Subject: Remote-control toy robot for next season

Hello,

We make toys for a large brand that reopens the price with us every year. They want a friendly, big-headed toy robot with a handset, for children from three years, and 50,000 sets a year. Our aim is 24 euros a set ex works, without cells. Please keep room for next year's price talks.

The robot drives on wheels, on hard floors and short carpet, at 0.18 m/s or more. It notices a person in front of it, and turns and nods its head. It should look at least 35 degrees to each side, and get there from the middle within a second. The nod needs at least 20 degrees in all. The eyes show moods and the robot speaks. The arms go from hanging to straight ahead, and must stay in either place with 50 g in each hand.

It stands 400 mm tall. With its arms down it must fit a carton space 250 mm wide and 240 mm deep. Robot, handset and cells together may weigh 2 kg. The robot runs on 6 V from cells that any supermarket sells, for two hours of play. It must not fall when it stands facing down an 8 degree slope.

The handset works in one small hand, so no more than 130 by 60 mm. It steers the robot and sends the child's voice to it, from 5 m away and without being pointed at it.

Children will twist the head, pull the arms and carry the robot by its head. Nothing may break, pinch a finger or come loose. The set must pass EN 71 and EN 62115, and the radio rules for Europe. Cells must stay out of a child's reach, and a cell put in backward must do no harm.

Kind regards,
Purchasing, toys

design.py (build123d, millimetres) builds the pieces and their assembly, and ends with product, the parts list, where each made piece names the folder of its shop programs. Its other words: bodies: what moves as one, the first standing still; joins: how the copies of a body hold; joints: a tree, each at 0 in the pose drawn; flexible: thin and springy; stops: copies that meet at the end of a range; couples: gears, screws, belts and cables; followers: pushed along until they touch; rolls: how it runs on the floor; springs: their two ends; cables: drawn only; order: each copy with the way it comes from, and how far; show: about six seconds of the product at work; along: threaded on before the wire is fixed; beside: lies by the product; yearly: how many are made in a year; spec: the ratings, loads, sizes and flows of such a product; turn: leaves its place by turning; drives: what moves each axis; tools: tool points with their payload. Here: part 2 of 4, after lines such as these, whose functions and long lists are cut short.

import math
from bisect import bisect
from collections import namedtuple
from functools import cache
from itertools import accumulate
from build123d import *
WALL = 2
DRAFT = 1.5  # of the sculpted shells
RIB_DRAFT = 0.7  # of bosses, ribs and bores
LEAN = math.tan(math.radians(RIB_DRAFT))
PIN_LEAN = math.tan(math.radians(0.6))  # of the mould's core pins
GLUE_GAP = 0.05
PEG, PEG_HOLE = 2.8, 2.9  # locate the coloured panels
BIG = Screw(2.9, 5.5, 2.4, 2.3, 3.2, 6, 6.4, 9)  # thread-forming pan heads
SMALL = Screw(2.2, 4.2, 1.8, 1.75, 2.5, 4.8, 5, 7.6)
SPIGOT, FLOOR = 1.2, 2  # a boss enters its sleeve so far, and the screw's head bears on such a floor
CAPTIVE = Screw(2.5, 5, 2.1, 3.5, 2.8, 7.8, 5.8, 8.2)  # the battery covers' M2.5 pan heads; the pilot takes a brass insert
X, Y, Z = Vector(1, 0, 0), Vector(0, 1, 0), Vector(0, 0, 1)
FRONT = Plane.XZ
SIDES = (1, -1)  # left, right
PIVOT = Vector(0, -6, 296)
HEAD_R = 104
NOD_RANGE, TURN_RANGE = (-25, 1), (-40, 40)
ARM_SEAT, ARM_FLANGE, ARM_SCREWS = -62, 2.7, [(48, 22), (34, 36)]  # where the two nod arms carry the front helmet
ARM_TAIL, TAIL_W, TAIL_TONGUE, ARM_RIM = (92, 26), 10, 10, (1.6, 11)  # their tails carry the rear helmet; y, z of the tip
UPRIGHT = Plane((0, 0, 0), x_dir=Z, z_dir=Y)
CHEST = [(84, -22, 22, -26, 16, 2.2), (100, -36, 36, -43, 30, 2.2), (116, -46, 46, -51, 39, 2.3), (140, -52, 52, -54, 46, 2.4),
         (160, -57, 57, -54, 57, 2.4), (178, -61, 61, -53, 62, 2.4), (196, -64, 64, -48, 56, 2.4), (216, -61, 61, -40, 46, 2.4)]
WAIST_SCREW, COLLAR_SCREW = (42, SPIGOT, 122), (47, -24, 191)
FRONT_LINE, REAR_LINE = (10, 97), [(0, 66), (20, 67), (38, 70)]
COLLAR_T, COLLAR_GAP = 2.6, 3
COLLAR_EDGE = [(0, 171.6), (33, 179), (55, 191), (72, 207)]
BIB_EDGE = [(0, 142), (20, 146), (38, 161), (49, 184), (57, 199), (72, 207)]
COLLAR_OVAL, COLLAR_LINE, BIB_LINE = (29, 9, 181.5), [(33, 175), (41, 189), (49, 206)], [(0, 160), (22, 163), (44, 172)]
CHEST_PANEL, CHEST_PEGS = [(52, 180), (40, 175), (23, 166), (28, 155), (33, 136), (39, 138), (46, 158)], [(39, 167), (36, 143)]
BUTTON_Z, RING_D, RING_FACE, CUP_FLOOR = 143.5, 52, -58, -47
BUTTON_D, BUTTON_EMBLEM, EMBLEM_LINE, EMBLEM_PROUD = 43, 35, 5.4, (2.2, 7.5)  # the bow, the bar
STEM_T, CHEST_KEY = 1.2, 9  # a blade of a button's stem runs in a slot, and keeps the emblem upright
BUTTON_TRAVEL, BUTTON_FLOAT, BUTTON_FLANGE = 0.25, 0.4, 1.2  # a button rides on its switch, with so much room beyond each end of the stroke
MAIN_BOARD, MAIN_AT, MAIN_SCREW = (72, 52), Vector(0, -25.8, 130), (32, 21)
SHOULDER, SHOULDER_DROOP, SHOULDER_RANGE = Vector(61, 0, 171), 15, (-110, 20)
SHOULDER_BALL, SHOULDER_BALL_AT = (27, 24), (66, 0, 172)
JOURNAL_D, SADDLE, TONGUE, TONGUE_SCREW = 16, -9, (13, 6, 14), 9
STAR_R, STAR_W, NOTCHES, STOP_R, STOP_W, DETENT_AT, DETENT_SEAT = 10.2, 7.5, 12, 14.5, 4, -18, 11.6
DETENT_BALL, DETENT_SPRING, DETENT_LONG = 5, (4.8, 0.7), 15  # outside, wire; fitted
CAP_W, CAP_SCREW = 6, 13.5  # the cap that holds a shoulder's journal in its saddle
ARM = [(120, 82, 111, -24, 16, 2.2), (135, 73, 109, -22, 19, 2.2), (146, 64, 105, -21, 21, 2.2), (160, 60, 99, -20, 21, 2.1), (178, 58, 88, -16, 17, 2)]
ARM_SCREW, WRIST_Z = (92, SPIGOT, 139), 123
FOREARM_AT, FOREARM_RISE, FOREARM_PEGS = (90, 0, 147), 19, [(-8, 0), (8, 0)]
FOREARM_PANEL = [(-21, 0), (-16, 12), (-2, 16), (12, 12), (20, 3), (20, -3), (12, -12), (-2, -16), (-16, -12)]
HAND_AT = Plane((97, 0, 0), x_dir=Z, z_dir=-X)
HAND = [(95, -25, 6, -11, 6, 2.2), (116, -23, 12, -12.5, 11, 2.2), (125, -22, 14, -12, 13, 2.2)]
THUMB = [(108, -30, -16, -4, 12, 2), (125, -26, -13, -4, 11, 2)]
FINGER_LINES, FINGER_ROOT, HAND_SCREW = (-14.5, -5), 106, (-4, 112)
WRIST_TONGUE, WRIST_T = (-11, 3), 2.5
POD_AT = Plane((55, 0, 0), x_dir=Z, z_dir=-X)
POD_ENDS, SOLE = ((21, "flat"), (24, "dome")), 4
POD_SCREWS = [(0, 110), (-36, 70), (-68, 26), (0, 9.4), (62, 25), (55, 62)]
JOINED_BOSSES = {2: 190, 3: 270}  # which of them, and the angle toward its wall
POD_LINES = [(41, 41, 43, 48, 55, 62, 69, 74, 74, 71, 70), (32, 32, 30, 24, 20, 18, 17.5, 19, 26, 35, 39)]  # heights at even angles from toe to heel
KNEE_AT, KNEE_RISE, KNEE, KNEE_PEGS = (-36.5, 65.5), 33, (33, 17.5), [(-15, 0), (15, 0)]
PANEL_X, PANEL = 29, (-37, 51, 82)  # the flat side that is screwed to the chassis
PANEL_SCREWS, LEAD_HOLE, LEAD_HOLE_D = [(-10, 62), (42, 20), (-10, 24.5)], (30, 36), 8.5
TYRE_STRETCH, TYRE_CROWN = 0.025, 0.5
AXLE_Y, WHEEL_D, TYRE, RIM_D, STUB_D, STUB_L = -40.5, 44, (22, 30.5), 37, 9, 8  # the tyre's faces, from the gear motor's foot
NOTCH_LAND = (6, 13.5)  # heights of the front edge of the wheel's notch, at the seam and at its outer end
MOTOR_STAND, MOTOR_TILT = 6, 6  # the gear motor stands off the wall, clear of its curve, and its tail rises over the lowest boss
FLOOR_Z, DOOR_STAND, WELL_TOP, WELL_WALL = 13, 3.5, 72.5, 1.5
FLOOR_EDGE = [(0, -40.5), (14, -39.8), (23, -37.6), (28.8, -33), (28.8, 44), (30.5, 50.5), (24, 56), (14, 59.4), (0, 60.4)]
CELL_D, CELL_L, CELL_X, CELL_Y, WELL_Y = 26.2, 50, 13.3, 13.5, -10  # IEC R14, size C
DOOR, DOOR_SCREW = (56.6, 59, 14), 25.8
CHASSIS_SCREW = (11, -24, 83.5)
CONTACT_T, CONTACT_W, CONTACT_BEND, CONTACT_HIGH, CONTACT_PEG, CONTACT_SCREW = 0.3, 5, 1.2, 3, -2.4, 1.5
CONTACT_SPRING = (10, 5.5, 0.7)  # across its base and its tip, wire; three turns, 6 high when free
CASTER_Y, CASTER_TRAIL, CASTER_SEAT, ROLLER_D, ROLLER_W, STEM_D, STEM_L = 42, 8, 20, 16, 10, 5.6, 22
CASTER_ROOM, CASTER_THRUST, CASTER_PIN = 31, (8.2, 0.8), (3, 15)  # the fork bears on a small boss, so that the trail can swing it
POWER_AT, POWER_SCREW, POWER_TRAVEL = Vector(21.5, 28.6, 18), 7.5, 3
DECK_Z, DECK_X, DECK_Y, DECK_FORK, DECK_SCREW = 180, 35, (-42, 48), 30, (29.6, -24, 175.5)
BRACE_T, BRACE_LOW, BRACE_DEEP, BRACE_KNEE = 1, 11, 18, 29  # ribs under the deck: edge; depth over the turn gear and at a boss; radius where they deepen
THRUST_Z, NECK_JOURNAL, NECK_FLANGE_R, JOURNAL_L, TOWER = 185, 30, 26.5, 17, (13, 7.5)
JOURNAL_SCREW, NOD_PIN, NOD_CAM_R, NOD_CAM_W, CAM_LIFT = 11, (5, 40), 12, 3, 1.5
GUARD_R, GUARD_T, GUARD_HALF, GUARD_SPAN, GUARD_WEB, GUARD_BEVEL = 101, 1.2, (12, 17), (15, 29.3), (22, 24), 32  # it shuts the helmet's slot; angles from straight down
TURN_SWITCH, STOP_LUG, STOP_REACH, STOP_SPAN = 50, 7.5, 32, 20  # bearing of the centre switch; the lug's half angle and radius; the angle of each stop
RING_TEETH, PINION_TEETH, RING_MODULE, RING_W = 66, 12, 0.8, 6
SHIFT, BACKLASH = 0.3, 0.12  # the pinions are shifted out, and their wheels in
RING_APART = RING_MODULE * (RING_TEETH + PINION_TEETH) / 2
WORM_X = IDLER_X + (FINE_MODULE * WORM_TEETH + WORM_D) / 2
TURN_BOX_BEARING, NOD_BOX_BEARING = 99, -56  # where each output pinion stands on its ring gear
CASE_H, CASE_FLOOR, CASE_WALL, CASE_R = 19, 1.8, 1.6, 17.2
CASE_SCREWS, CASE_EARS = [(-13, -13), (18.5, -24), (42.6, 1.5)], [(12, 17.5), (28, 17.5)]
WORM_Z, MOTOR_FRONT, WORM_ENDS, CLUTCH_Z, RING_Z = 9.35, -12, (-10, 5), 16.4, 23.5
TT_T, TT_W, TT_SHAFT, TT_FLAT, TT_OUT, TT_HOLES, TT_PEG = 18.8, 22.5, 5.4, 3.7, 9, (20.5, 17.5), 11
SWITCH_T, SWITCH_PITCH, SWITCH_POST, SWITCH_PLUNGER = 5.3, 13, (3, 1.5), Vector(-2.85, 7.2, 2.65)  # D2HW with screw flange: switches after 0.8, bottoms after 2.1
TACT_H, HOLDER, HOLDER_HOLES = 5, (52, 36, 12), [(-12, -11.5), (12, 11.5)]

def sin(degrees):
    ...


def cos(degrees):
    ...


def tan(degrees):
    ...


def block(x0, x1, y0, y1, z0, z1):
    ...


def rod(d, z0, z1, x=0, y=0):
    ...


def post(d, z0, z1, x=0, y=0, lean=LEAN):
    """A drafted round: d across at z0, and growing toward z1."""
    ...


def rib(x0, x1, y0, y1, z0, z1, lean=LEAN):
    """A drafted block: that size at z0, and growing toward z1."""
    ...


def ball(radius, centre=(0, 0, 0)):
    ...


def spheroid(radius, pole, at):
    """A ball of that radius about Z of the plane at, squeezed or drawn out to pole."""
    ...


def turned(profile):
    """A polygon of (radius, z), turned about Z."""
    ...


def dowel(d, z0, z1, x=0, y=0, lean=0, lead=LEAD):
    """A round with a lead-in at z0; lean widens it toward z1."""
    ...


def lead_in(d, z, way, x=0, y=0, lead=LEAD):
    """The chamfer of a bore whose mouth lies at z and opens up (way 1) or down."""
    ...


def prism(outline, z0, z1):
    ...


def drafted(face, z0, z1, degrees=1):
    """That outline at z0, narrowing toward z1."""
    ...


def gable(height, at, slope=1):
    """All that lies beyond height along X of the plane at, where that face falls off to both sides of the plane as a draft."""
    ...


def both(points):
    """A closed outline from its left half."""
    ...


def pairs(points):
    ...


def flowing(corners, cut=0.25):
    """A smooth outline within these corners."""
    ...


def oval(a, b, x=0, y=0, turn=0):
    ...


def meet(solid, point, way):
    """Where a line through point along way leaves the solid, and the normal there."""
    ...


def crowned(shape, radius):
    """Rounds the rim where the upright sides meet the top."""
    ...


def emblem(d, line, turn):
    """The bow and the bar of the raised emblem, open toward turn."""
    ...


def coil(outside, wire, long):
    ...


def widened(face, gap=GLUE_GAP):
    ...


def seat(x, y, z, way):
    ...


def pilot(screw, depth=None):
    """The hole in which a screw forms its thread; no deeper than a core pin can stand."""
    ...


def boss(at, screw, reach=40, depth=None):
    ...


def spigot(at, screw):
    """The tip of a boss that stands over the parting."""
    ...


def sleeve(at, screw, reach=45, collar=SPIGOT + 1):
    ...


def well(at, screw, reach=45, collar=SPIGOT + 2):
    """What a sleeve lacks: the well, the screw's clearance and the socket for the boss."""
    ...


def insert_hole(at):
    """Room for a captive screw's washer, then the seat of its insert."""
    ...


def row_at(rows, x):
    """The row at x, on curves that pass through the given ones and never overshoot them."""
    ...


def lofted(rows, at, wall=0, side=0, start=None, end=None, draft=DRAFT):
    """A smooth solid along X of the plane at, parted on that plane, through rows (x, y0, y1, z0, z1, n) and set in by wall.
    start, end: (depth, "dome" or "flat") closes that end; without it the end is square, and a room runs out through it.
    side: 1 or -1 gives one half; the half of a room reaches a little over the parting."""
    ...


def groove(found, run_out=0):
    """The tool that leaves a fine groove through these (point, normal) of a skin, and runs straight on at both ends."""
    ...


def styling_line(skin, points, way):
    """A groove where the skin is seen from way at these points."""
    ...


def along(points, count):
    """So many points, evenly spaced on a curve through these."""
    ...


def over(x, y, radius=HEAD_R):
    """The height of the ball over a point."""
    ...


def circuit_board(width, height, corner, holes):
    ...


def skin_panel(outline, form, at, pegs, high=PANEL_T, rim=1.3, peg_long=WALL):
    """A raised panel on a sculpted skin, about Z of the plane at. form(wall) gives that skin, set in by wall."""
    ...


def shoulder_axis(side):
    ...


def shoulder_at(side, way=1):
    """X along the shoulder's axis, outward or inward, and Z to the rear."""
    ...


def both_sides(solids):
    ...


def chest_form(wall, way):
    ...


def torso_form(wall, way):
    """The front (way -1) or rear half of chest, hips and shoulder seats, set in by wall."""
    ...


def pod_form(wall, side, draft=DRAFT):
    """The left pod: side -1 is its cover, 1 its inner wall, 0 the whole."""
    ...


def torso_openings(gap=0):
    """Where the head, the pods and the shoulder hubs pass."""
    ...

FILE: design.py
def deck_forks(way):
    """They take the neck's deck, and their mouths are flared."""
    tip = (DECK_Y[0] + 10) if way < 0 else (DECK_Y[1] - 10)
    slot = [rib(DECK_Z, DECK_Z + WALL + 0.05, 0, 60, tip + way * deep, tip - way * 0.1, lean) for deep, lean in ((6, LEAN), (1, 1))]
    return both_sides([UPRIGHT * (rib(DECK_Z - 6, DECK_Z + 8, DECK_FORK - 0.7, DECK_FORK + 0.7, tip, way * 70) - slot)])


WAIST_SEATS = [seat(*p, Y) for p in pairs([WAIST_SCREW])]
COLLAR_SEATS = [seat(*p, Y) for p in pairs([COLLAR_SCREW])]
CHASSIS_SEATS = [seat(*p, Y) for p in pairs([CHASSIS_SCREW])]
DECK_SEATS = [seat(*p, Y) for p in pairs([DECK_SCREW])]
CAP_PLACES = [(SADDLE + CAP_W / 2, way * CAP_SCREW) for way in SIDES]
CAP_SEATS = [seat(*shoulder_at(side).from_local_coords((*p, 0)), Y) for side in SIDES for p in CAP_PLACES]
MAIN_HOLES = [(s * MAIN_SCREW[0], t * MAIN_SCREW[1], BIG.clear) for s in SIDES for t in SIDES]
MAIN_SEATS = [seat(x, MAIN_AT.Y, MAIN_AT.Z + z, Y) for x, z, _ in MAIN_HOLES]
BUTTON_AT = Plane((0, CUP_FLOOR, BUTTON_Z), x_dir=X, z_dir=-Y)
DETENT_FLOOR = DETENT_SEAT + DETENT_BALL / 2 + DETENT_LONG


def button_cup(wall=0):
    return BUTTON_AT * post(RING_D + 0.1 + 2 * wall, -wall, 20)


def stem_hole(d, key):
    """In the floor of a button's cup: round, with a slot for the stem's blade."""
    return rod(d, -5, 1) + block(0, key + 0.4, -STEM_T / 2 - 0.12, STEM_T / 2 + 0.12, -5, 1)


def collar_holes(way):
    return [at * (post(BIG.boss + 0.7, -2, -30) if way < 0 else post(BIG.sleeve + 1.2, 30, 85)) for at in COLLAR_SEATS]


def chest_peg_holes():
    return [FRONT * post(PEG_HOLE, (foot := -meet(chest_form(0, -1), (x, 0, z), -Y)[0].Y) - 6, foot + 4, x, z) for x, z in pairs(CHEST_PEGS)]


@cache
def make_front_shell():
    at = shoulder_at(1)
    stops = [at * rib(SADDLE - STOP_W - 0.4, SADDLE + 0.5, -STAR_R - 0.8, -STOP_R, 0, -45), at * rib(DETENT_AT + 2.5, SADDLE + 0.5, -0.05, -2, -STAR_R - 0.8, -45)]
    bore = turned([(0, 0), (2.75, 0), (2.5, -DETENT_FLOOR), (1.5, -DETENT_FLOOR), (1.5, -60), (0, -60)])
    guide = at * post(8.2, -STAR_R - 0.4, -50, DETENT_AT).fuse(*(at.location.inverse() * s for s in stops[1:])).cut(Pos(DETENT_AT, 0) * bore)
    saddle = at * rib(SADDLE, SADDLE + 1.6, -CAP_SCREW + 1.5, CAP_SCREW - 1.5, 1.5, -45)
    posts = [button_cup(WALL), *(boss(at, BIG) for at in WAIST_SEATS + MAIN_SEATS + CHASSIS_SEATS), *(boss(at, BIG, depth=9) for at in DECK_SEATS), *(boss(at, SMALL, depth=7) for at in CAP_SEATS),
             *(fork - [at * pilot(BIG, 9) for at in DECK_SEATS] for fork in deck_forks(-1)), *both_sides([saddle, stops[0], guide])]
    with BuildPart() as shell:
        add(torso_form(0, -1))
        add(torso_form(WALL, -1) - posts, mode=Mode.SUBTRACT)
        add([spigot(at, BIG) for at in WAIST_SEATS])
        add(torso_openings(), mode=Mode.SUBTRACT)
        add([button_cup(), BUTTON_AT * stem_hole(10, CHEST_KEY), *collar_holes(-1), *chest_peg_holes()], mode=Mode.SUBTRACT)
        add(styling_line(torso_form(0, -1), along([(0, 0, FRONT_LINE[0] + 3.3), (0, 0, FRONT_LINE[1])], 8), -Y), mode=Mode.SUBTRACT)
    return shell.part


@cache
def make_rear_shell():
    with BuildPart() as shell:
        add(torso_form(0, 1))
        add(torso_form(WALL, 1) - [*(sleeve(at, BIG, 60) for at in WAIST_SEATS), *deck_forks(1)], mode=Mode.SUBTRACT)
        add(styling_line(torso_form(0, 1), along([(x, 0, z) for x, z in across(REAR_LINE)], 11), Y), mode=Mode.SUBTRACT)
        add(torso_openings(), mode=Mode.SUBTRACT)
        add([*(well(at, BIG, 60) for at in WAIST_SEATS), *collar_holes(1)], mode=Mode.SUBTRACT)
    return shell.part


def across(points):
    """A line from right to left, from its left half."""
    return [*((-x, z) for x, z in points[:0:-1]), *points]


def collar_reach(edge, way):
    """All that lies above the lower edge of the collar or the bib, which sinks a little from the seam as a draft."""
    line = Edge.make_spline([(x, 0, z) for x, z in across(edge)])
    top = [line @ 1, line @ 1 + Z * 20, line @ 0 + Z * 20, line @ 0]
    return Solid.extrude(Face(Wire([line, *Wire.make_polygon(top, close=False).edges()])), (0, way * 80, -80 * tan(DRAFT)))


def collar_half(edge, way):
    return (chest_form(-COLLAR_T, way) & collar_reach(edge, way)) - [chest_form(-0.15, way), ball(HEAD_R + COLLAR_GAP, PIVOT)]


@cache
def make_collar():
    wide, high, z = COLLAR_OVAL
    local = lambda wall: FRONT.location.inverse() * chest_form(wall, -1)
    cushion = crowned(prism(oval(wide, high, 0, z), 20, 80) & local(-COLLAR_T - 1.4), 1.2) - local(-COLLAR_T / 2)
    with BuildPart() as collar:
        add(collar_half(COLLAR_EDGE, -1))
        add([FRONT * cushion, *(boss(at, BIG) & chest_form(-COLLAR_T / 2, -1) for at in COLLAR_SEATS)])
        add(both_sides([styling_line(chest_form(-COLLAR_T, -1), along([(x, 0, z) for x, z in COLLAR_LINE], 7), -Y)]), mode=Mode.SUBTRACT)
    return collar.part


@cache
def make_bib():
    beyond = lofted(CHEST, UPRIGHT, -COLLAR_T / 2)
    with BuildPart() as bib:
        add(collar_half(BIB_EDGE, 1))
        add([sleeve(at, BIG, 80, SPIGOT) - (at * rod(20, 30, 90) - beyond) for at in COLLAR_SEATS])
        add([well(at, BIG, 80) for at in COLLAR_SEATS], mode=Mode.SUBTRACT)
        add(styling_line(chest_form(-COLLAR_T, 1), along([(x, 0, z) for x, z in across(BIB_LINE)], 11), Y), mode=Mode.SUBTRACT)
    return bib.part


CHEST_PANEL_AT = Plane((0, -10, BUTTON_Z), x_dir=X, z_dir=-Y)


@cache
def make_left_chest_panel():
    lower = lambda points: [(x, z - BUTTON_Z) for x, z in points]
    return skin_panel(flowing(lower(CHEST_PANEL)), lambda wall: chest_form(wall, -1), CHEST_PANEL_AT, lower(CHEST_PEGS), 1.8, 1)


def make_right_chest_panel():
    return mirror(make_left_chest_panel(), Plane.YZ)


def bezel_ring(d, bore, high):
    """The black ring round a button; its lip keeps the button in."""
    lip = BUTTON_TRAVEL + BUTTON_FLANGE + 2 * BUTTON_FLOAT
    with BuildPart() as ring:
        with BuildSketch(Plane.XZ) as rim:
            slim = high * LEAN
            Polygon((bore / 2 + 1.4, 0), (d / 2, 0), (d / 2 - slim, high), (bore / 2 + 0.25, high), (bore / 2 + 0.25 + slim, lip), (bore / 2 + 1.4, lip), align=None)
            fillet(rim.vertices().group_by(Axis.Y)[-1].sort_by(Axis.X)[-1], (d - bore) / 4)
        revolve(axis=Axis.Z)
    return ring.part


def button_cap(d, high, top, marks):
    """A flanged cap with windows for its emblem; under a hard push its flange lands, and spares the switch."""
    foot = BUTTON_TRAVEL + BUTTON_FLOAT
    with BuildPart() as cap:
        add(turned([(d / 2 - 1.2, foot), (d / 2 + 1.1, foot), (d / 2 + 1.1, foot + BUTTON_FLANGE), (d / 2, foot + BUTTON_FLANGE), (d / 2 - high * LEAN, high - 0.5),
                    (d / 2 - high * LEAN - 0.5, high), (0, high), (0, high - top), (d / 2 - 1.2 - high * LEAN, high - top)]))
        add([prism(widened(mark), 1, high + 1) for mark in marks], mode=Mode.SUBTRACT)
    return cap.part


def button_emblem(d, high, top, marks, prouds, stem, key):
    """The emblem on its plate inside the cap, with a cross-shaped stem down to the switch; one blade of the stem is its key."""
    under, half = high - top - GLUE_GAP, STEM_T / 2
    with BuildPart() as raised:
        add(rod(d + 1, under - 1, under))
        for mark, proud in zip(sorted(marks, key=lambda mark: -mark.area), prouds):
            form = drafted if proud > 3 else prism
            add(crowned(form(mark, under - 0.5, high + proud), 0.9 * min(proud, d / 16)))
            if proud > 1:
                add(form(widened(mark, -1.6), under - 2, high + proud - 2.6) - post(5, high + proud, 0, lean=-LEAN), mode=Mode.SUBTRACT)
        add([rib(-a, a, -b, b, stem, under - 0.5) for a, b in ((2, half - 0.1), (half - 0.1, 2))])
        add(rib(0, key, -half, half, -WALL - 0.4, under - 0.5))
    return raised.part


BUTTON_HIGH, BUTTON_TOP = CUP_FLOOR - RING_FACE + 1, 1.3


def make_chest_ring():
    return bezel_ring(RING_D, BUTTON_D, CUP_FLOOR - RING_FACE)


def make_chest_button():
    return button_cap(BUTTON_D, BUTTON_HIGH, BUTTON_TOP, emblem(BUTTON_EMBLEM, EMBLEM_LINE, 90))


def make_chest_emblem():
    return button_emblem(BUTTON_EMBLEM, BUTTON_HIGH, BUTTON_TOP, emblem(BUTTON_EMBLEM, EMBLEM_LINE, 90), EMBLEM_PROUD, CUP_FLOOR - MAIN_AT.Y + TACT_H, CHEST_KEY)


def make_main_board():
    return circuit_board(*MAIN_BOARD, 4, MAIN_HOLES)


# ================================================================ arms
def hub_at(side):
    """Z along the shoulder's axis and X to the rear."""
    return Plane(shoulder_at(side).origin, x_dir=Y, z_dir=shoulder_axis(side))


def make_shoulder_hub():
    """Journal, stop lug and notched wheel of a shoulder; its tongue is screwed into the arm"""
    wide, thick, long = TONGUE
    face, lug = SADDLE - 0.25, 90 - SHOULDER_RANGE[1]
    with BuildPart() as hub:
        add(post(2 * STAR_R - 0.1, face - STOP_W - STAR_W, face - STOP_W))
        with PolarLocations(DETENT_SEAT + 0.1, NOTCHES):
            add(post(DETENT_BALL + 0.08, face - STOP_W, face - STOP_W - STAR_W), mode=Mode.SUBTRACT)
        with BuildSketch(Plane.XY.offset(face)):
            with BuildLine():
                arc = CenterArc((0, 0), STOP_R, -lug, 2 * lug)
                Polyline(arc @ 0, (0, 0), arc @ 1)
            make_face()
            Circle(STAR_R + 0.3)
        extrude(amount=-STOP_W)
        add([post(JOURNAL_D - 0.2, 0.4, face), rib(-thick / 2 + 0.2, thick / 2 - 0.2, -wide / 2 + 0.2, wide / 2 - 0.2, long, 0)])
        add([post(JOURNAL_D - 4, -1.6, -22), rib(-0.8, 0.8, -4.2, 4.2, long - 1.6, -2), Plane.YZ * rod(BIG.clear, -5, 5, 0, TONGUE_SCREW)], mode=Mode.SUBTRACT)
    return hub.part


def make_shoulder_cap():
    """Screwed over the journal, it holds the arm against its detent's spring, and takes the arm's pull"""
    with BuildPart() as cap:
        with BuildSketch(Plane.YZ.offset(SADDLE)):
            Circle(JOURNAL_D / 2 + 3)
            Rectangle(2 * CAP_SCREW + CAP_W, 2 * FLOOR)
            Circle((JOURNAL_D + 0.35) / 2, mode=Mode.SUBTRACT)
        extrude(amount=CAP_W)
        add(rib(SADDLE, SADDLE + CAP_W, -30, 30, 0, 20, -LEAN), mode=Mode.INTERSECT)
        add([rod(SMALL.clear, 0, FLOOR, *p) for p in CAP_PLACES], mode=Mode.SUBTRACT)
    return cap.part


def make_detent_spring():
    return coil(*DETENT_SPRING, DETENT_LONG)


DOWN = Plane((0, 0, 0), x_dir=-Z, z_dir=Y)
TONGUE_AT = SHOULDER + shoulder_axis(1) * TONGUE_SCREW
TONGUE_SEATS = [seat(TONGUE_AT.X, way * (TONGUE[1] / 2 - 0.1), TONGUE_AT.Z, Y) for way in (-1, 1)]
ARM_SEAT_AT = seat(*ARM_SCREW, Y)


def forearm_at(side):
    return Plane((side * FOREARM_AT[0], *FOREARM_AT[1:]), x_dir=(side * sin(FOREARM_RISE), 0, -cos(FOREARM_RISE)), z_dir=(side * cos(FOREARM_RISE), 0, sin(FOREARM_RISE)))


@cache
def arm_form(wall, way):
    """The front (way -1) or rear half of the left arm, flat toward the shoulder seat and the wrist."""
    cap = spheroid(*(r - wall for r in SHOULDER_BALL), Plane(SHOULDER_BALL_AT, x_dir=-X, z_dir=Y)) & block(0, 150, -way * wall / 4, way * 50, 100, 250)
    return (lofted(ARM, UPRIGHT, wall, way) + cap) - [gable(-0.5 - wall, shoulder_at(1, -1)), gable(-WRIST_Z - wall, DOWN)]


def arm_notches(way):
    """For the shoulder's tongue, the hand's tongue and the panel's pegs."""
    x, end = HAND_AT.origin.X, WRIST_TONGUE[way > 0] + way * 0.05
    wide, thick, long = TONGUE
    tools = [shoulder_at(1) * rib(x0, x1, -wide / 2, wide / 2, way * deep, -way) for x0, x1, deep in ((0, 4, thick / 2), (long - 3, long + 1, thick / 2 - 0.1))]
    tools += [UPRIGHT * rib(WRIST_Z - 1, WRIST_Z + 3.5, x - WRIST_T - 0.03, x + 0.03, end, -way)]
    return tools + [forearm_at(1) * rod(PEG_HOLE, 6, 20, x, y) for x, y in FOREARM_PEGS]


def tongue_rib(way):
    """It grips the tip of the shoulder's tongue"""
    return shoulder_at(1) * rib(TONGUE[2] - 2.2, TONGUE[2] - 0.4, -10, 10, -way * 1.5, way * 45)


@cache
def make_left_front_arm():
    with BuildPart() as arm:
        add(arm_form(0, -1))
        add(arm_form(WALL, -1) - [tongue_rib(-1), boss(TONGUE_SEATS[0], BIG), boss(ARM_SEAT_AT, BIG)], mode=Mode.SUBTRACT)
        add(spigot(ARM_SEAT_AT, BIG))
        add(arm_notches(-1), mode=Mode.SUBTRACT)
    return arm.part


@cache
def make_left_rear_arm():
    with BuildPart() as arm:
        add(arm_form(0, 1))
        add(arm_form(WALL, 1) - [tongue_rib(1), sleeve(TONGUE_SEATS[1], BIG, collar=0), sleeve(ARM_SEAT_AT, BIG)], mode=Mode.SUBTRACT)
        add([*arm_notches(1), well(TONGUE_SEATS[1], BIG), well(ARM_SEAT_AT, BIG)], mode=Mode.SUBTRACT)
    return arm.part


def make_right_front_arm():
    return mirror(make_left_front_arm(), Plane.YZ)


def make_right_rear_arm():
    return mirror(make_left_rear_arm(), Plane.YZ)


@cache
def make_left_forearm_panel():
    return skin_panel(flowing(FOREARM_PANEL), lambda wall: lofted(ARM, UPRIGHT, wall, draft=DRAFT * (wall > -1)), forearm_at(1), FOREARM_PEGS)


def make_right_forearm_panel():
    return mirror(make_left_forearm_panel(), Plane.XZ)


HAND_SEAT = seat(HAND_AT.origin.X + SPIGOT, *HAND_SCREW, X)


@cache
def hand_form(wall, side):
    """The back (side -1) or the palm of the left hand."""
    thumb = [lofted(THUMB, HAND_AT, wall, side, (8, "dome"))] if side > 0 or not wall else []
    return (lofted(HAND, HAND_AT, wall, side, (17, "dome")) + thumb) - gable(WRIST_Z - 0.1 - wall, HAND_AT)


def finger_lines(side):
    ways = [Vector(-side * sin(a), 0, -cos(a)) for a in range(2, 93, 15)]
    return [groove([meet(hand_form(0, side), (HAND_AT.origin.X - side * 0.3, y, FINGER_ROOT), way) for way in ways], 1.5) for y in FINGER_LINES]


@cache
def make_left_hand_back():
    with BuildPart() as hand:
        add(hand_form(0, -1))
        add(hand_form(WALL, -1) - sleeve(HAND_SEAT, SMALL), mode=Mode.SUBTRACT)
        add([well(HAND_SEAT, SMALL), *finger_lines(-1)], mode=Mode.SUBTRACT)
    return hand.part


@cache
def make_left_palm():
    (y0, y1), neck = WRIST_TONGUE, WRIST_Z + WALL + 0.3
    with BuildPart() as hand:
        add(hand_form(0, 1))
        add(hand_form(WALL, 1) - boss(HAND_SEAT, SMALL), mode=Mode.SUBTRACT)
        add(spigot(HAND_SEAT, SMALL))
        with BuildSketch(HAND_AT):  # the arm's halves close under the tongue's head
            Polygon((WRIST_Z - 1, y0), (neck, y0), (neck, y0 - 4), (neck + 3, y0 - 4), (neck + 3, y1 + 4), (neck, y1 + 4), (neck, y1), (WRIST_Z - 1, y1), align=None)
        extrude(amount=WRIST_T, dir=-X)
        add(finger_lines(1), mode=Mode.SUBTRACT)
    return hand.part


def make_right_hand_back():
    return mirror(make_left_hand_back(), Plane.YZ)


def make_right_palm():
    return mirror(make_left_palm(), Plane.YZ)


# ================================================================ leg pods and running gear
SIDEWAYS = Plane.YZ  # a sketch's x and y are y and z here
POD_X = POD_AT.origin.X
POD_SEATS = [seat(POD_X + SPIGOT, y, z, X) for y, z in POD_SCREWS]
MOTOR_X = PANEL_X + WALL + MOTOR_STAND
NOTCH_X = MOTOR_X + TYRE[1] + 0.8


def knee_at(side):
    return Plane((side * POD_X, *KNEE_AT), x_dir=(0, -sin(KNEE_RISE), -cos(KNEE_RISE)), z_dir=(0, -cos(KNEE_RISE), sin(KNEE_RISE)))


def motor_at(side):
    return Plane((side * MOTOR_X, AXLE_Y, WHEEL_D / 2), x_dir=(0, -cos(MOTOR_TILT), -sin(MOTOR_TILT)), z_dir=X * side)


MOTOR_SEATS = [seat(*motor_at(1).from_local_coords((-TT_HOLES[0], way * TT_HOLES[1] / 2, 0)), X) for way in SIDES]


@cache
def pod_half(wall, side):
    """The cover (side -1) or the inner wall of the left pod, with its sole, and the flat toward the chassis."""
    y0, y1, top = PANEL
    flat = [SIDEWAYS * rib(y0 - wall, y1 + wall, -5, top + wall, PANEL_X + wall, 10)] * (side > 0)
    return pod_form(wall, side) - [gable(-SOLE - wall, Plane(POD_AT.origin, x_dir=-Z, z_dir=X)), *flat]


def pod_notches(side):
    """For the knee's pegs, and in the cover's sole for the wheel."""
    wheel = SIDEWAYS * post(WHEEL_D + 2.4, NOTCH_X, POD_X - 1, AXLE_Y, WHEEL_D / 2) & block(0, 100, -100, 0, 0, WHEEL_D / 2 - SOLE)
    return [*[wheel] * (side < 0), *(knee_at(1) * rod(PEG_HOLE, 14, 28, x, y) for x, y in KNEE_PEGS)]


def notch_land():
    """It blunts the front edge of the wheel's notch, which would run out as a feather in the curve of the toe."""
    return FRONT * prism(Wire.make_polygon([(POD_X, 0), (NOTCH_X, 0), (NOTCH_X, NOTCH_LAND[1]), (POD_X, NOTCH_LAND[0])]), -AXLE_Y, WHEEL_D - AXLE_Y)


def pod_lines(side):
    """They run over the cover, and on round the inner wall as far as the hips."""
    lines = []
    for heights in POD_LINES:
        rows = [(180 * k / (len(heights) - 1), z) for k, z in enumerate(heights)]
        ray = lambda a: ((POD_X - side * 0.3, -38 * cos(a), row_at(rows, a)[1]), Vector(-side * sin(a), -cos(a), 0))
        found = [meet(pod_form(0, side), *ray(1.5 + 177 * k / 22)) for k in range(23)]
        lines += [groove(found, 2)] if side < 0 else [groove(found[:9], 2), groove(found[-6:], 2)]
    return lines


def joined_boss(k, way):
    """The foremost boss is joined to the toe, and the lowest to the sole."""
    with BuildSketch() as foot:
        with Locations(Vector(POD_SCREWS[k]) + Vector(radial(4, way))):
            SlotCenterToCenter(8, BIG.boss - 0.2, rotation=way)
    return (SIDEWAYS * Solid.extrude_taper(Pos(0, 0, POD_X + 1) * foot.face(), Z * -32, -RIB_DRAFT)) - POD_SEATS[k] * pilot(BIG)


@cache
def make_left_pod_cover():
    bearing = motor_at(1) * (post(STUB_D + 3.8, TYRE[1] + 1.5, 60) - post(STUB_D + 0.5, TYRE[1], 61, lean=-LEAN))
    with BuildPart() as cover:
        add(pod_half(0, -1))
        add(pod_half(WALL, -1) - [bearing, *(sleeve(at, BIG) for at in POD_SEATS)], mode=Mode.SUBTRACT)
        add([*pod_notches(-1), *(well(at, BIG) for at in POD_SEATS)], mode=Mode.SUBTRACT)
        add(notch_land(), mode=Mode.SUBTRACT)
        add(pod_lines(-1), mode=Mode.SUBTRACT)
    return cover.part


@cache
def make_left_pod_wall():
    holes = [*((y, z, BIG.clear) for y, z in PANEL_SCREWS), (*LEAD_HOLE, LEAD_HOLE_D)]
    peg = motor_at(1).location * Pos(-TT_PEG, 0)
    stands = [*(at * post(BIG.boss + 0.6, 0, -10) for at in MOTOR_SEATS), peg * (post(7.4, 0, -10) - post(4.1, -11, 0.1) - lead_in(4.3, 0, 1))]
    with BuildPart() as wall:
        add(pod_half(0, 1))
        add(pod_half(WALL, 1) - [*stands, *(joined_boss(k, JOINED_BOSSES[k]) if k in JOINED_BOSSES else boss(at, BIG) for k, at in enumerate(POD_SEATS))], mode=Mode.SUBTRACT)
        add([spigot(at, BIG) for at in POD_SEATS])
        add([*pod_notches(1), *(at * pilot(BIG, 10) for at in MOTOR_SEATS), *(SIDEWAYS * rod(d, PANEL_X - 1, PANEL_X + WALL + 1, y, z) for y, z, d in holes)], mode=Mode.SUBTRACT)
        add(pod_lines(1), mode=Mode.SUBTRACT)
    return wall.part


def make_right_pod_cover():
    return mirror(make_left_pod_cover(), Plane.YZ)


def make_right_pod_wall():
    return mirror(make_left_pod_wall(), Plane.YZ)


@cache
def make_left_knee():
    return skin_panel(oval(*KNEE), lambda wall: pod_form(wall, 0, DRAFT * (wall > -1)), knee_at(1), KNEE_PEGS, 2.4, 1.5)


def make_right_knee():
    return mirror(make_left_knee(), Plane.XZ)


def make_wheel_hub():
    """Pressed on the gear motor's flats; its stub runs in the pod's cover, which also shuts it in"""
    (z0, z1), r, stub, slim = TYRE, RIM_D / 2, STUB_D / 2, 10 * LEAN
    with BuildPart() as hub:
        with BuildSketch(Plane.XZ):
            Polygon((0, TT_T + 1.4), (stub, TT_T + 1.4), (stub + slim, z0 + 4), (r - 1.8 - slim, z0 + 4), (r - 1.8, z0), (r, z0), (r + slim, z1 - 1.2), (r + 1.5, z1 - 1.2), (r + 1.5, z1),
                    (r - 1.8, z1), (r - 1.8 - slim, z0 + 6), (stub + 1.4 + slim, z0 + 6), (stub + 1.4, z1 + 1.2), (stub, z1 + 1.2), (stub - slim, z1 + STUB_L - 0.5), (stub - 0.6, z1 + STUB_L),
                    (3, z1 + STUB_L), (3 - 1.5 * slim, z0 + 7.6), (0, z0 + 7.6), align=None)
        revolve(axis=Axis.Z)
        with BuildSketch(Plane.XY.offset(TT_T)):  # the gear motor's shaft, 0.04 tight
            Circle(TT_SHAFT / 2 - 0.02)
            Rectangle(TT_FLAT - 0.04, TT_SHAFT, mode=Mode.INTERSECT)
        extrude(amount=TT_OUT, mode=Mode.SUBTRACT)
        add(lead_in(TT_FLAT, TT_T + 1.4, -1, lead=1.2), mode=Mode.SUBTRACT)
    return hub.part


def make_tyre():
    """Stretched over the rim, and drawn at its moulded size"""
    (z0, z1), r = TYRE, RIM_D / 2 * (1 - TYRE_STRETCH)
    with BuildPart() as tyre:
        with BuildSketch(Plane.XZ):
            with BuildLine():
                Polyline((WHEEL_D / 2 - TYRE_CROWN, z0), (r, z0), (r + 10 * LEAN, z1 - 1.2), (WHEEL_D / 2 - TYRE_CROWN, z1 - 1.2))
                ThreePointArc((WHEEL_D / 2 - TYRE_CROWN, z0), (WHEEL_D / 2, (z0 + z1 - 1.2) / 2), (WHEEL_D / 2 - TYRE_CROWN, z1 - 1.2))
            make_face()
        revolve(axis=Axis.Z)
    return tyre.part


# ================================================================ chassis, cells and caster
CELLS = [(sx * CELL_X, WELL_Y + sy * CELL_Y) for sy in (-1, 1) for sx in SIDES]
DOOR_SEATS = [seat(0, WELL_Y + way * DOOR_SCREW, FLOOR_Z, -Z) for way in SIDES]
POWER_SEATS = [seat(POWER_AT.X, POWER_AT.Y + way * POWER_SCREW, POWER_AT.Z, Z) for way in SIDES]
LEAF_ROOT, LEAF_TIP, TAG = 4.4, 2, 4.5
DOOR_BRIDGES = [Plane((side * CELL_X, WELL_Y, FLOOR_Z + DOOR_STAND), x_dir=Y * -side) for side in SIDES]  # a bridge's X points to its plus end
TOP_BRIDGE = Plane((0, WELL_Y - CELL_Y, WELL_TOP), x_dir=-X, z_dir=-Z)
TERMINALS = [Plane((side * CELL_X, WELL_Y, WELL_TOP), x_dir=Y, z_dir=-Z) for side in SIDES]  # plus, minus
SPRING_PLACES = [TOP_BRIDGE.location * Pos(-CELL_X, 0, CONTACT_T), TERMINALS[1].location * Pos(CELL_Y, 0, CONTACT_T), *(at.location * Pos(-CELL_Y, 0, CONTACT_T) for at in DOOR_BRIDGES)]


CONTACT_HOLES = [(CONTACT_PEG, 2.2), (CONTACT_SCREW, SMALL.clear)]


def contact_pegs(places):
    return [at * post(2, 1.2, -0.5, CONTACT_PEG) for at in places]


def contact_pilots(places):
    return [at * (Pos(CONTACT_SCREW, 0) * pilot(SMALL, 5.6)) for at in places]


def plus_guards(at, x, foot):
    """Two ribs beside a leaf: only a cell's plus nub reaches between them, so a cell that is put in backward makes no contact."""
    return [at * rib(x - 4, x + 4, side * 4.3, side * 5.5, CONTACT_HIGH + 1.25, foot) for side in SIDES]


def side_bosses():
    """Where the left pod is screwed on."""
    return [SIDEWAYS * post(BIG.boss, PANEL_X, 15, y, z) for y, z in PANEL_SCREWS]


def side_pilots():
    return [seat(PANEL_X, y, z, X) * pilot(BIG, 8.6) for y, z in PANEL_SCREWS]


def cell_room(wall=0, foot=FLOOR_Z - 1):
    room = [post(CELL_D + 0.4 + 2 * wall, WELL_TOP + wall, foot, x, y, tan(0.6)) for x, y in CELLS]
    return room + [Pos(0, WELL_Y) * rib(-a - wall, a + wall, -b - wall, b + wall, WELL_TOP + wall, foot) for a, b in ((18, 9), (9, 20))]

def make_chassis():
    top, (tab_x, tab_y, tab_z), floor = WELL_TOP + WELL_WALL, CHASSIS_SCREW, FLOOR_Z + WALL
    with BuildPart() as chassis:
        with BuildSketch(Plane.XY.offset(FLOOR_Z)):
            Polygon(*both(FLOOR_EDGE), align=None)
        extrude(amount=WALL)
        add(cell_room(WELL_WALL, floor - 1))
        add([post(CAPTIVE.boss, FLOOR_Z + 11, floor - 1, 0, at.origin.Y) for at in DOOR_SEATS])
        add([post(SMALL.boss, POWER_AT.Z, floor - 1, at.origin.X, at.origin.Y) for at in POWER_SEATS])
        y, z = PANEL_SCREWS[1]
        add(both_sides([*side_bosses(), SIDEWAYS * rib(y - 0.8, y + 0.8, floor - 1, z, PANEL_X - 0.5, 15)]))
        add([post(CASTER_ROOM + 3, CASTER_SEAT + WALL, floor - 1, 0, CASTER_Y), post(STEM_D + 4, CASTER_SEAT + STEM_L - 0.3, CASTER_SEAT, 0, CASTER_Y)])
        add(rib(-tab_x - 5, tab_x + 5, tab_y + 4.5 * LEAN, tab_y + WALL - 4.5 * LEAN, tab_z + 4.5, top - 1))
        add(cell_room(), mode=Mode.SUBTRACT)
        add([post(CASTER_ROOM, CASTER_SEAT, FLOOR_Z - 1, 0, CASTER_Y), post(STEM_D + 0.25, CASTER_SEAT + STEM_L, CASTER_SEAT - 1, 0, CASTER_Y, PIN_LEAN)], mode=Mode.SUBTRACT)
        add([*both_sides(side_pilots()), *map(insert_hole, DOOR_SEATS), *(at * pilot(SMALL, 6) for at in POWER_SEATS)], mode=Mode.SUBTRACT)
        add([at * rod(BIG.clear, -1, WALL + 1) for at in CHASSIS_SEATS], mode=Mode.SUBTRACT)
        add(Pos(POWER_AT.X, POWER_AT.Y) * block(-2, 2, -3.6, 3.6, FLOOR_Z - 1, floor + 1), mode=Mode.SUBTRACT)
        add([at * block(-LEAF_ROOT - 2.6, -LEAF_ROOT - 0.1, -CONTACT_W / 2 - 0.3, CONTACT_W / 2 + 0.3, -3, 1) for at in TERMINALS], mode=Mode.SUBTRACT)
        add([*contact_pegs([TOP_BRIDGE, *TERMINALS]), *plus_guards(TOP_BRIDGE, CELL_X, -0.5), *plus_guards(TERMINALS[0], CELL_Y, -0.5)])
        add([at * post(SMALL.boss - 0.4, -6.8, -0.5, CONTACT_SCREW) for at in (TOP_BRIDGE, *TERMINALS)])
        add(contact_pilots([TOP_BRIDGE, *TERMINALS]), mode=Mode.SUBTRACT)
    return chassis.part


def make_battery_door():
    """Ribbed, so that the cells' contacts don't bow it."""
    foot, here = -DOOR_STAND - 0.5, Pos(0, WELL_Y, FLOOR_Z)
    with BuildPart() as door:
        with BuildSketch(Plane.XY.offset(FLOOR_Z)):
            with Locations((0, WELL_Y)):
                RectangleRounded(*DOOR)
        extrude(amount=-WALL)
        add([here * rib(side * 4, side * 5.4, -19.4, 19.4, DOOR_STAND + 2, -0.5) for side in SIDES])
        add(here * rib(-CELL_X, CELL_X, -0.7, 0.7, DOOR_STAND - 0.3, -0.5))
        for at in DOOR_BRIDGES:  # the rib also backs the spring's end
            add([at * post(SMALL.boss, 0, foot, CONTACT_SCREW), at * rib(-CELL_Y - 4, LEAF_ROOT, -1.1, 1.1, 0, foot), *plus_guards(at, CELL_Y, foot)])
        add(contact_pegs(DOOR_BRIDGES))
        add(contact_pilots(DOOR_BRIDGES), mode=Mode.SUBTRACT)
        add([at * rod(CAPTIVE.clear, 0, WALL) for at in DOOR_SEATS], mode=Mode.SUBTRACT)
    return door.part


def leaf_steps():
    """(straight length, bend) from the middle of a contact's foot to its tip; the knuckle stands CONTACT_HIGH over the foot's underside."""
    angle, r = 18, CONTACT_BEND + CONTACT_T / 2
    return [(LEAF_ROOT, angle), ((CONTACT_HIGH - CONTACT_T - 2 * r * (1 - cos(angle))) / sin(angle), -2 * angle), (LEAF_TIP, 0)]


def bent_strip(steps):
    """Strip that starts along X on the XY plane; a positive bend turns it up."""
    at, pieces = Pos(0, 0, CONTACT_T / 2), []
    cut = Plane.YZ * Face.make_rect(CONTACT_W, CONTACT_T)
    for long, angle in steps:
        pieces.append(at * Solid.extrude(cut, X * long))
        at *= Pos(long, 0, 0)
        if angle:
            r = math.copysign(CONTACT_BEND + CONTACT_T / 2, angle)
            pieces.append(at * Solid.revolve(cut, abs(angle), Axis((0, 0, r), Y * -r)))
            at *= Pos(0, 0, r) * Rot(0, -angle, 0) * Pos(0, 0, -r)
    return pieces


TAG_STEPS = [(LEAF_ROOT, -90), (TAG, 0)]
SPRING_SEAT = [(CELL_Y + CONTACT_SPRING[0] / 2, 0)]


def contact_strip(end, other_end):
    with BuildPart() as contact:
        add(bent_strip(end) + [Rot(0, 0, 180) * p for p in bent_strip(other_end)])
        add([rod(d, -1, 1, x) for x, d in CONTACT_HOLES], mode=Mode.SUBTRACT)
    return contact.part


def make_bridge_contact():
    """A leaf for one cell's plus end, and a flat seat for the spring at the next cell's minus end"""
    return contact_strip(leaf_steps(), SPRING_SEAT)


def make_terminal_contact():
    return contact_strip(leaf_steps(), TAG_STEPS)


def make_minus_terminal():
    return contact_strip(SPRING_SEAT, TAG_STEPS)


def make_contact_spring():
    """Conical, so that its coils nest; drawn as the longest cell presses it"""
    base, tip, wire = CONTACT_SPRING
    high = CONTACT_HIGH - CONTACT_T
    return turned([(base / 2 - wire, 0), (base / 2, 0), (tip / 2, high), (tip / 2 - wire, high)])


FORK_GAP, FORK_T = ROLLER_W / 2 + 0.3, 2.9
CASTER_PIN_X = 0.2 - CASTER_PIN[1] / 2  # the floor of the blind hole, which stops the pin


def caster_pin_hole(gap=0):
    axle, mouth = ROLLER_D / 2 - CASTER_SEAT, FORK_GAP + FORK_T
    return SIDEWAYS * (rod(CASTER_PIN[0] - 0.08 + gap, CASTER_PIN_X - gap, 40, CASTER_TRAIL, axle) + lead_in(CASTER_PIN[0] + gap, mouth, 1, CASTER_TRAIL, axle))


def make_caster_fork():
    axle, (thrust, high) = ROLLER_D / 2 - CASTER_SEAT, CASTER_THRUST
    with BuildPart() as fork:
        add([rod(CASTER_ROOM - 3, -high - 1.6, -high), rod(thrust, -high, 0), dowel(STEM_D, STEM_L, 0, lean=PIN_LEAN)])
        for side in SIDES:
            ends = [Wire.make_polygon([(side * x, y, z) for x, y in ((a, y0), (b, y0), (b, y1), (a, y1))])
                    for z, a, b, y0, y1 in ((-high - 1, FORK_GAP - 0.1, FORK_GAP + FORK_T + 0.1, -6, CASTER_TRAIL + 3.1), (axle - 3, FORK_GAP + 0.05, FORK_GAP + FORK_T - 0.05, CASTER_TRAIL - 2.5, CASTER_TRAIL + 2.9))]
            add(Solid.make_loft(ends, ruled=True))
        add([Pos(0, 0, STEM_L) * pilot(BIG, STEM_L / 2), post(2.6, STEM_L / 2, -high - 2), caster_pin_hole()], mode=Mode.SUBTRACT)
    return fork.part


def make_caster_roller():
    r, w = ROLLER_D / 2, ROLLER_W / 2
    with BuildPart() as roller:
        with BuildSketch(Plane.XZ):
            with BuildLine():
                Polyline((r - 1, 0.4 - w), (r - 2.3, 0.4 - w), (r - 2.5, -1), (3.4, -1), (3.2, -w), (1.62, -w), (1.62, w), (3.2, w), (3.4, 1), (r - 2.5, 1), (r - 2.3, w - 0.4), (r - 1, w - 0.4))
                ThreePointArc((r - 1, w - 0.4), (r, 0), (r - 1, 0.4 - w))
            make_face()
        revolve(axis=Axis.Z)
    return roller.part


# ================================================================ neck
def radial(radius, angle):
    return radius * cos(angle), radius * sin(angle)


def gear(teeth, module, shift=0, turn=0):
    """The outline of a spur gear with 20 degree involute flanks; a tooth points along turn."""
    pitch = module * teeth / 2
    base, tip, root = pitch * cos(20), pitch + module * (1 + shift), pitch - module * (1.25 - shift)
    involute = lambda r: math.degrees(math.tan(a := math.acos(min(base / r, 1))) - a)
    half = lambda r: math.degrees((module * (math.pi / 2 + 2 * shift * tan(20)) - BACKLASH) / (2 * pitch)) + involute(pitch) - involute(r)
    flank = [root, (max(root, base) + tip) / 2 - module / 4, tip]
    edges = []
    for k in range(teeth):
        middle, gap = turn + 360 * k / teeth, 360 / teeth
        rise, fall = ([radial(r, middle + way * half(r)) for r in flank] for way in (-1, 1))
        edges += [Edge.make_three_point_arc(*rise), Edge.make_line(rise[2], fall[2]), Edge.make_three_point_arc(*fall[::-1]), Edge.make_line(fall[0], radial(root, middle + gap - half(root)))]
    return Face(Wire(edges))


NECK_AT = Vector(0, PIVOT.Y, THRUST_Z)
TOWER_HIGH = PIVOT.Z - THRUST_Z
TURN_RING_Z = THRUST_Z - JOURNAL_L - RING_W
NOD_RING_X = TOWER[0] + 2.6
NOD_SWITCH_X = NOD_RING_X + NOD_CAM_W / 2 - SWITCH_PLUNGER.Z
TURN_BOX = Plane(Vector(0, PIVOT.Y, TURN_RING_Z - RING_Z) + Vector(radial(RING_APART, TURN_BOX_BEARING)))
NOD_BOX = Plane(PIVOT + Vector(NOD_RING_X + RING_W + RING_Z, *radial(RING_APART, NOD_BOX_BEARING)), x_dir=-Z, z_dir=-X)
BOXES = (TURN_BOX, NOD_BOX)
COVER_TOP = CASE_H + WALL
WORM_AT = Plane((WORM_X, 0, WORM_Z), x_dir=-X, z_dir=Y)
NECK_MOTOR_AT = Plane((WORM_X, MOTOR_FRONT, WORM_Z), x_dir=-X, z_dir=Y)
TURN_SWITCH_AT = Plane(NECK_AT + Vector(radial(NECK_FLANGE_R + 0.1 + SWITCH_PLUNGER.Y, TURN_SWITCH)) + Vector(radial(-SWITCH_PLUNGER.X, TURN_SWITCH + 90)) + Z * (1 - SWITCH_PLUNGER.Z),
                       x_dir=Vector(radial(1, TURN_SWITCH + 90)), z_dir=Z)
NOD_SWITCH_AT = Plane(PIVOT + Vector(-NOD_SWITCH_X, SWITCH_PLUNGER.X, -NOD_CAM_R - 0.1 - SWITCH_PLUNGER.Y), x_dir=-Y, z_dir=-X)
NOD_ARM_AT = Plane((NOD_RING_X, 0, 0), x_dir=Y, z_dir=X)  # in the head


def ring_phase(box, ring):
    """The angle in the plane ring at which a ring gear has a tooth, so that it meshes with the pinion of that gearbox."""
    centre = box.to_local_coords(ring.origin)
    toward = math.degrees(math.atan2(centre.Y, centre.X))
    angle = toward + 180 + (180 + (toward % (360 / PINION_TEETH)) * PINION_TEETH) / RING_TEETH
    tooth = box.x_dir * cos(angle) + box.y_dir * sin(angle)
    return math.degrees(math.atan2(tooth.dot(ring.y_dir), tooth.dot(ring.x_dir)))


def box_ears(box):
    return [Plane(box.from_local_coords((x, y, COVER_TOP)), z_dir=-box.z_dir) for x, y in CASE_EARS]


def switch_screw(at):
    return Plane(at.from_local_coords((SWITCH_PITCH / 2, 0, 0)), z_dir=at.z_dir)


def switch_stands(at, short, long):
    """One for a switch's post, and one for its screw."""
    return [at * post(5.6, 0, -short, -SWITCH_PITCH / 2), switch_screw(at) * post(BIG.boss, 0, -long)]


def switch_holes(at):
    return [at * rod(SWITCH_POST[0] + 0.15, -SWITCH_POST[1] - 0.3, 0, -SWITCH_PITCH / 2), switch_screw(at) * pilot(BIG, 9)]


def turn_stop(side):
    near = TURN_RANGE[1] + 1 + STOP_LUG
    start, end = sorted((-90 + side * near, -90 + side * (near + STOP_SPAN)))
    inner, outer = (Edge.make_circle(r, Plane.XY, start, end) for r in (NECK_FLANGE_R + CAM_LIFT + 0.7, STOP_REACH))
    return drafted(Wire([inner, Edge.make_line(inner @ 1, outer @ 1), outer, Edge.make_line(outer @ 0, inner @ 0)]), 1, THRUST_Z - DECK_Z + 2.5)


def cam(radius, start, end):
    """A disc with a lobe from start to end, and a ramp at both."""
    ramp = math.degrees(2.2 * CAM_LIFT / radius)
    with BuildSketch() as disc:
        with BuildLine():
            lobe = CenterArc((0, 0), radius + CAM_LIFT, start + ramp, end - start - 2 * ramp)
            rest = CenterArc((0, 0), radius, end, 360 - end + start)
            Line(rest @ 1, lobe @ 0)
            Line(lobe @ 1, rest @ 0)
        make_face()
    return disc.face()


def brace(start, end, edge):
    """A drafted rib under the deck, from start toward end; edge: (distance, depth) along its lower edge."""
    outline = [(edge[0][0], -1), *edge, (edge[-1][0], -1)]
    sides = [Wire.make_polygon([(u, way * (BRACE_T / 2 + LEAN * (BRACE_DEEP - deep)), -deep) for u, deep in outline]) for way in SIDES]
    return Plane(start, x_dir=end - start, z_dir=Z) * Solid.make_loft(sides, ruled=True)


def box_braces():
    """They tie the turn gearbox's two bosses to each other and to the journal's sleeve, so that the pinion stays in mesh until the clutch slips."""
    first, second = feet = [Vector(at.origin.X, at.origin.Y - PIVOT.Y) for at in box_ears(TURN_BOX)]
    wall = BIG.boss / 2 - 0.6
    spokes = [brace(Vector(), foot, [(NECK_JOURNAL / 2 + 1, BRACE_LOW), (BRACE_KNEE, BRACE_LOW), (foot.length - wall, BRACE_DEEP)]) for foot in feet]
    return [*spokes, brace(first, second, [(wall, BRACE_DEEP), ((second - first).length - wall, BRACE_DEEP)])]


def make_neck_deck():
    y0, y1 = (y - PIVOT.Y for y in DECK_Y)
    here, thrust = Pos(0, -PIVOT.Y, -DECK_Z), THRUST_Z - DECK_Z
    switch_high = TURN_SWITCH_AT.origin.Z - DECK_Z
    with BuildPart() as deck:
        with BuildSketch():
            with Locations((0, (y0 + y1) / 2)):
                RectangleRounded(2 * DECK_X, y1 - y0, 2)
            with Locations([(side * DECK_FORK, y) for side in SIDES for y in (y0, y1)]):
                Rectangle(1.9, 8.2, mode=Mode.SUBTRACT)
                Rectangle(2.6, 2.6, 45, mode=Mode.SUBTRACT)
        extrude(amount=WALL)
        add([post(NECK_JOURNAL + 4, thrust - JOURNAL_L + 0.3, 1), turned([(21, 1), (22.5, 1), (22.5, thrust), (21, thrust)])])
        add([rib(side * (DECK_X - 1.9), side * (DECK_X - 0.7), y0 + 12, y1 - 12, -8, 1) for side in SIDES])
        add([turn_stop(side) for side in SIDES])
        for x, y, z in pairs([DECK_SCREW]):  # two forked ears are screwed to the front shell
            low = z - DECK_Z - 3.5
            add(rib(x - 3.8, x + 3.8, y - PIVOT.Y + 0.05, y - PIVOT.Y + WALL - 0.05, low, 1))
            add(rib(x - BIG.clear / 2, x + BIG.clear / 2, y - PIVOT.Y - 1, y - PIVOT.Y + 3, z - DECK_Z + BIG.clear / 2, low - 1), mode=Mode.SUBTRACT)
        add([here * p for p in (*switch_stands(TURN_SWITCH_AT, switch_high - 1, switch_high - 1), switch_screw(TURN_SWITCH_AT) * post(BIG.boss, -10.5, 1 - switch_high))])
        add([here * boss(at, BIG, DECK_Z + 1 - at.origin.Z) for at in box_ears(TURN_BOX)])
        add(box_braces())
        add([post(NECK_JOURNAL + 0.1, thrust - JOURNAL_L, thrust), lead_in(NECK_JOURNAL + 0.4, WALL, 1, lead=0.7), *(here * hole for hole in switch_holes(TURN_SWITCH_AT))], mode=Mode.SUBTRACT)
    return deck.part


TOWER_SPLIT, TOWER_WINDOW = 55, TOWER_HIGH - 42


def tower_bore(end, wall=0):
    """The harness's way up the tower, cored from both ends."""
    slim = LEAN * abs(end - TOWER_SPLIT)
    a, b = (r - 2.6 + wall for r in TOWER)
    return Solid.make_loft([Pos(0, 0, TOWER_SPLIT) * oval(a, b), Pos(0, 0, end) * oval(a + slim, b + slim)], ruled=True)


def journal_bore():
    return post(NECK_JOURNAL - 4.4, 0, -JOURNAL_L - 2)


def slot_guard():
    """A webbed tongue close inside the helmet, about the nod's axis: whatever the nod, no finger gets into the slot."""
    (neck, half), (start, end), (reach, high) = GUARD_HALF, GUARD_SPAN, GUARD_WEB
    rim = over(half, 0, GUARD_R)
    back = rim - GUARD_T - half * LEAN
    beyond = lambda angle, turn: gable(0, Plane((0, *radial(GUARD_R, -90 - angle)), x_dir=(0, -cos(angle + turn), sin(angle + turn)), z_dir=X))
    with BuildPart() as guard:
        with BuildSketch(Plane.XZ):
            with BuildLine():
                ThreePointArc((-half, -rim), (0, -GUARD_R), (half, -rim))
                Polyline((half, -rim), (half, GUARD_T - rim), (0, -back), (-half, GUARD_T - rim), (-half, -rim))
            make_face()
        revolve(axis=-Axis.X, revolution_arc=end + 1)
        add([beyond(end, GUARD_BEVEL), *(beyond(start, 180) & block(side * neck, side * 30, -60, 10, -120, -80) for side in SIDES)], mode=Mode.SUBTRACT)
        with BuildSketch(SIDEWAYS):
            Polygon(*(radial(back + 1, -90 - reach * k / 3) for k in range(4)), (0, high - back), align=None)
        extrude(amount=0.8, both=True)
    return guard.part


def make_neck_post():
    """Journal, thrust flange and tower in one; the head nods on the pin at its top, which floats between the arms' blind hubs."""
    here, top = Pos(-NECK_AT), TOWER_HIGH + 7
    with BuildSketch() as window:  # the harness's plugs pass it
        with Locations((0, TOWER_WINDOW)):
            SlotOverall(15, 7.6, rotation=90)
    with BuildPart() as neck:
        with BuildSketch():
            add(cam(NECK_FLANGE_R, TURN_SWITCH - TURN_RANGE[1] - 8, TURN_SWITCH - 1.5))
            Polygon(radial(20, -90 - STOP_LUG), radial(STOP_REACH, -90 - STOP_LUG), radial(STOP_REACH, -90 + STOP_LUG), radial(20, -90 + STOP_LUG), align=None)
        extrude(amount=3)
        add(gable(2.5, Plane((0, 0, 0), x_dir=Z, z_dir=X)), mode=Mode.SUBTRACT)
        add(dowel(NECK_JOURNAL - 0.2, -JOURNAL_L, 0, lean=LEAN, lead=0.6) - journal_bore())
        add([dowel(SMALL.boss, -JOURNAL_L - 1, 0, 0, side * JOURNAL_SCREW, LEAN) for side in SIDES])
        with BuildSketch(Plane.XY.offset(1)):
            Ellipse(*TOWER)
        extrude(amount=top - 1)
        add(Pos(0, 0, TOWER_HIGH) * slot_guard())
        add([SIDEWAYS * post(9, side * (TOWER[0] + 0.4), side * 5, 0, TOWER_HIGH) for side in SIDES])
        add([here * p for p in (*switch_stands(NOD_SWITCH_AT, 7, NOD_SWITCH_X), NOD_SWITCH_AT * rib(0, SWITCH_PITCH / 2, -0.8, 0.8, -0.5, -NOD_SWITCH_X))])
        add([here * (at * dowel(BIG.boss, 0, -16, lean=LEAN)) for at in box_ears(NOD_BOX)])
        add([tower_bore(-1), tower_bore(top + 1), *(seat(0, side * JOURNAL_SCREW, -JOURNAL_L - 1, -Z) * pilot(SMALL) for side in SIDES)], mode=Mode.SUBTRACT)
        add([SIDEWAYS * rod(NOD_PIN[0] + 0.08, -20, 20, 0, TOWER_HIGH), SIDEWAYS * drafted(window.face(), -15, -5)], mode=Mode.SUBTRACT)
        add([SIDEWAYS * lead_in(NOD_PIN[0], side * (TOWER[0] + 0.4), side, 0, TOWER_HIGH) for side in SIDES], mode=Mode.SUBTRACT)
        add([here * hole for hole in (*switch_holes(NOD_SWITCH_AT), *(at * pilot(BIG, 11.5) for at in box_ears(NOD_BOX)))], mode=Mode.SUBTRACT)
    return neck.part


TURN_RING_AT = Plane((0, PIVOT.Y, TURN_RING_Z))
RING_ROOT = RING_MODULE * (RING_TEETH / 2 - 1.25 - SHIFT)


def make_turn_gear():
    with BuildPart() as ring:
        add(prism(gear(RING_TEETH, RING_MODULE, -SHIFT, ring_phase(TURN_BOX, TURN_RING_AT)), 0, RING_W))
        add([post(2 * RING_ROOT - 3.6, RING_W - 2.4, -1), rod(14, 0, RING_W)], mode=Mode.SUBTRACT)
        with Locations([(0, side * JOURNAL_SCREW, RING_W) for side in SIDES]):
            CounterBoreHole(SMALL.clear / 2, SMALL.boss / 2 + 0.08, 1)
    return ring.part


def arm_rim(edge, way):
    """A drafted wall just within an edge of a nod arm's web."""
    thick, tall = ARM_RIM
    side = lambda points, inset, grow: [(u + grow * (u > 0), v + way * inset) for u, v in points]
    ends = [[(*p, w) for p in side(edge, 0.5 - grow, grow) + side(edge[::-1], 0.5 + thick + grow, grow)] for w, grow in ((1, tall * LEAN), (tall, 0))]
    return Solid.make_loft([Wire.make_polygon(end) for end in ends], ruled=True)


def nod_arm(disc):
    """A channel across the head: its flange is screwed into the front helmet, its tongue lies in the rear one, and its blind hub shuts the nod's pin in."""
    (far, low), (near, high) = ARM_SCREWS
    (tip, level), half = ARM_TAIL, TAIL_W / 2
    flange = [(0, low - 6), (far - NOD_RING_X + 4.5, low - 4.5), (far - NOD_RING_X + 4.5, low + 3), (near - NOD_RING_X + 3, high + 4.5), (0, high + 5)]
    lower = [(ARM_SEAT + 1, low - 6), (0, -8.5), (tip - TAIL_TONGUE, level - half)]
    upper = [(ARM_SEAT + 1, high + 5), (0, 14), (tip - TAIL_TONGUE, level + half)]
    with BuildPart() as arm:
        add(disc)
        with BuildSketch():
            Polygon(*lower, (tip - 1.5, level - half), (tip, level - half + 1.5), (tip, level + half - 1.5), (tip - 1.5, level + half), *upper[::-1], align=None)
        extrude(amount=WALL)
        add([arm_rim(lower, 1), arm_rim(upper, -1)])
        add(Solid.make_loft([Wire.make_polygon([(ARM_SEAT + back * (ARM_FLANGE - LEAN * w), v, w) for w, v in flange]) for back in (0, 1)], ruled=True))
        add([rod(10, -2.1, 0.5), post(9.8, RING_W, 1)])
        gusset = [(ARM_SEAT + 1, 1), (ARM_SEAT + 26, 1), (ARM_SEAT + 1, 13)]
        add(Solid.make_loft([Wire.make_polygon([(u, low + way * (0.8 - LEAN * w), w) for u, w in gusset]) for way in SIDES], ruled=True))
        add(lead_in(NOD_PIN[0] + 0.2, -2.1, -1), mode=Mode.SUBTRACT)
        add([rod(NOD_PIN[0] + 0.2, -3, NOD_PIN[1] / 2 - NOD_RING_X + 0.3), *(Plane((ARM_SEAT, z, x - NOD_RING_X), z_dir=X) * rod(BIG.clear, -1, 4) for x, z in ARM_SCREWS)], mode=Mode.SUBTRACT)
    return arm.part
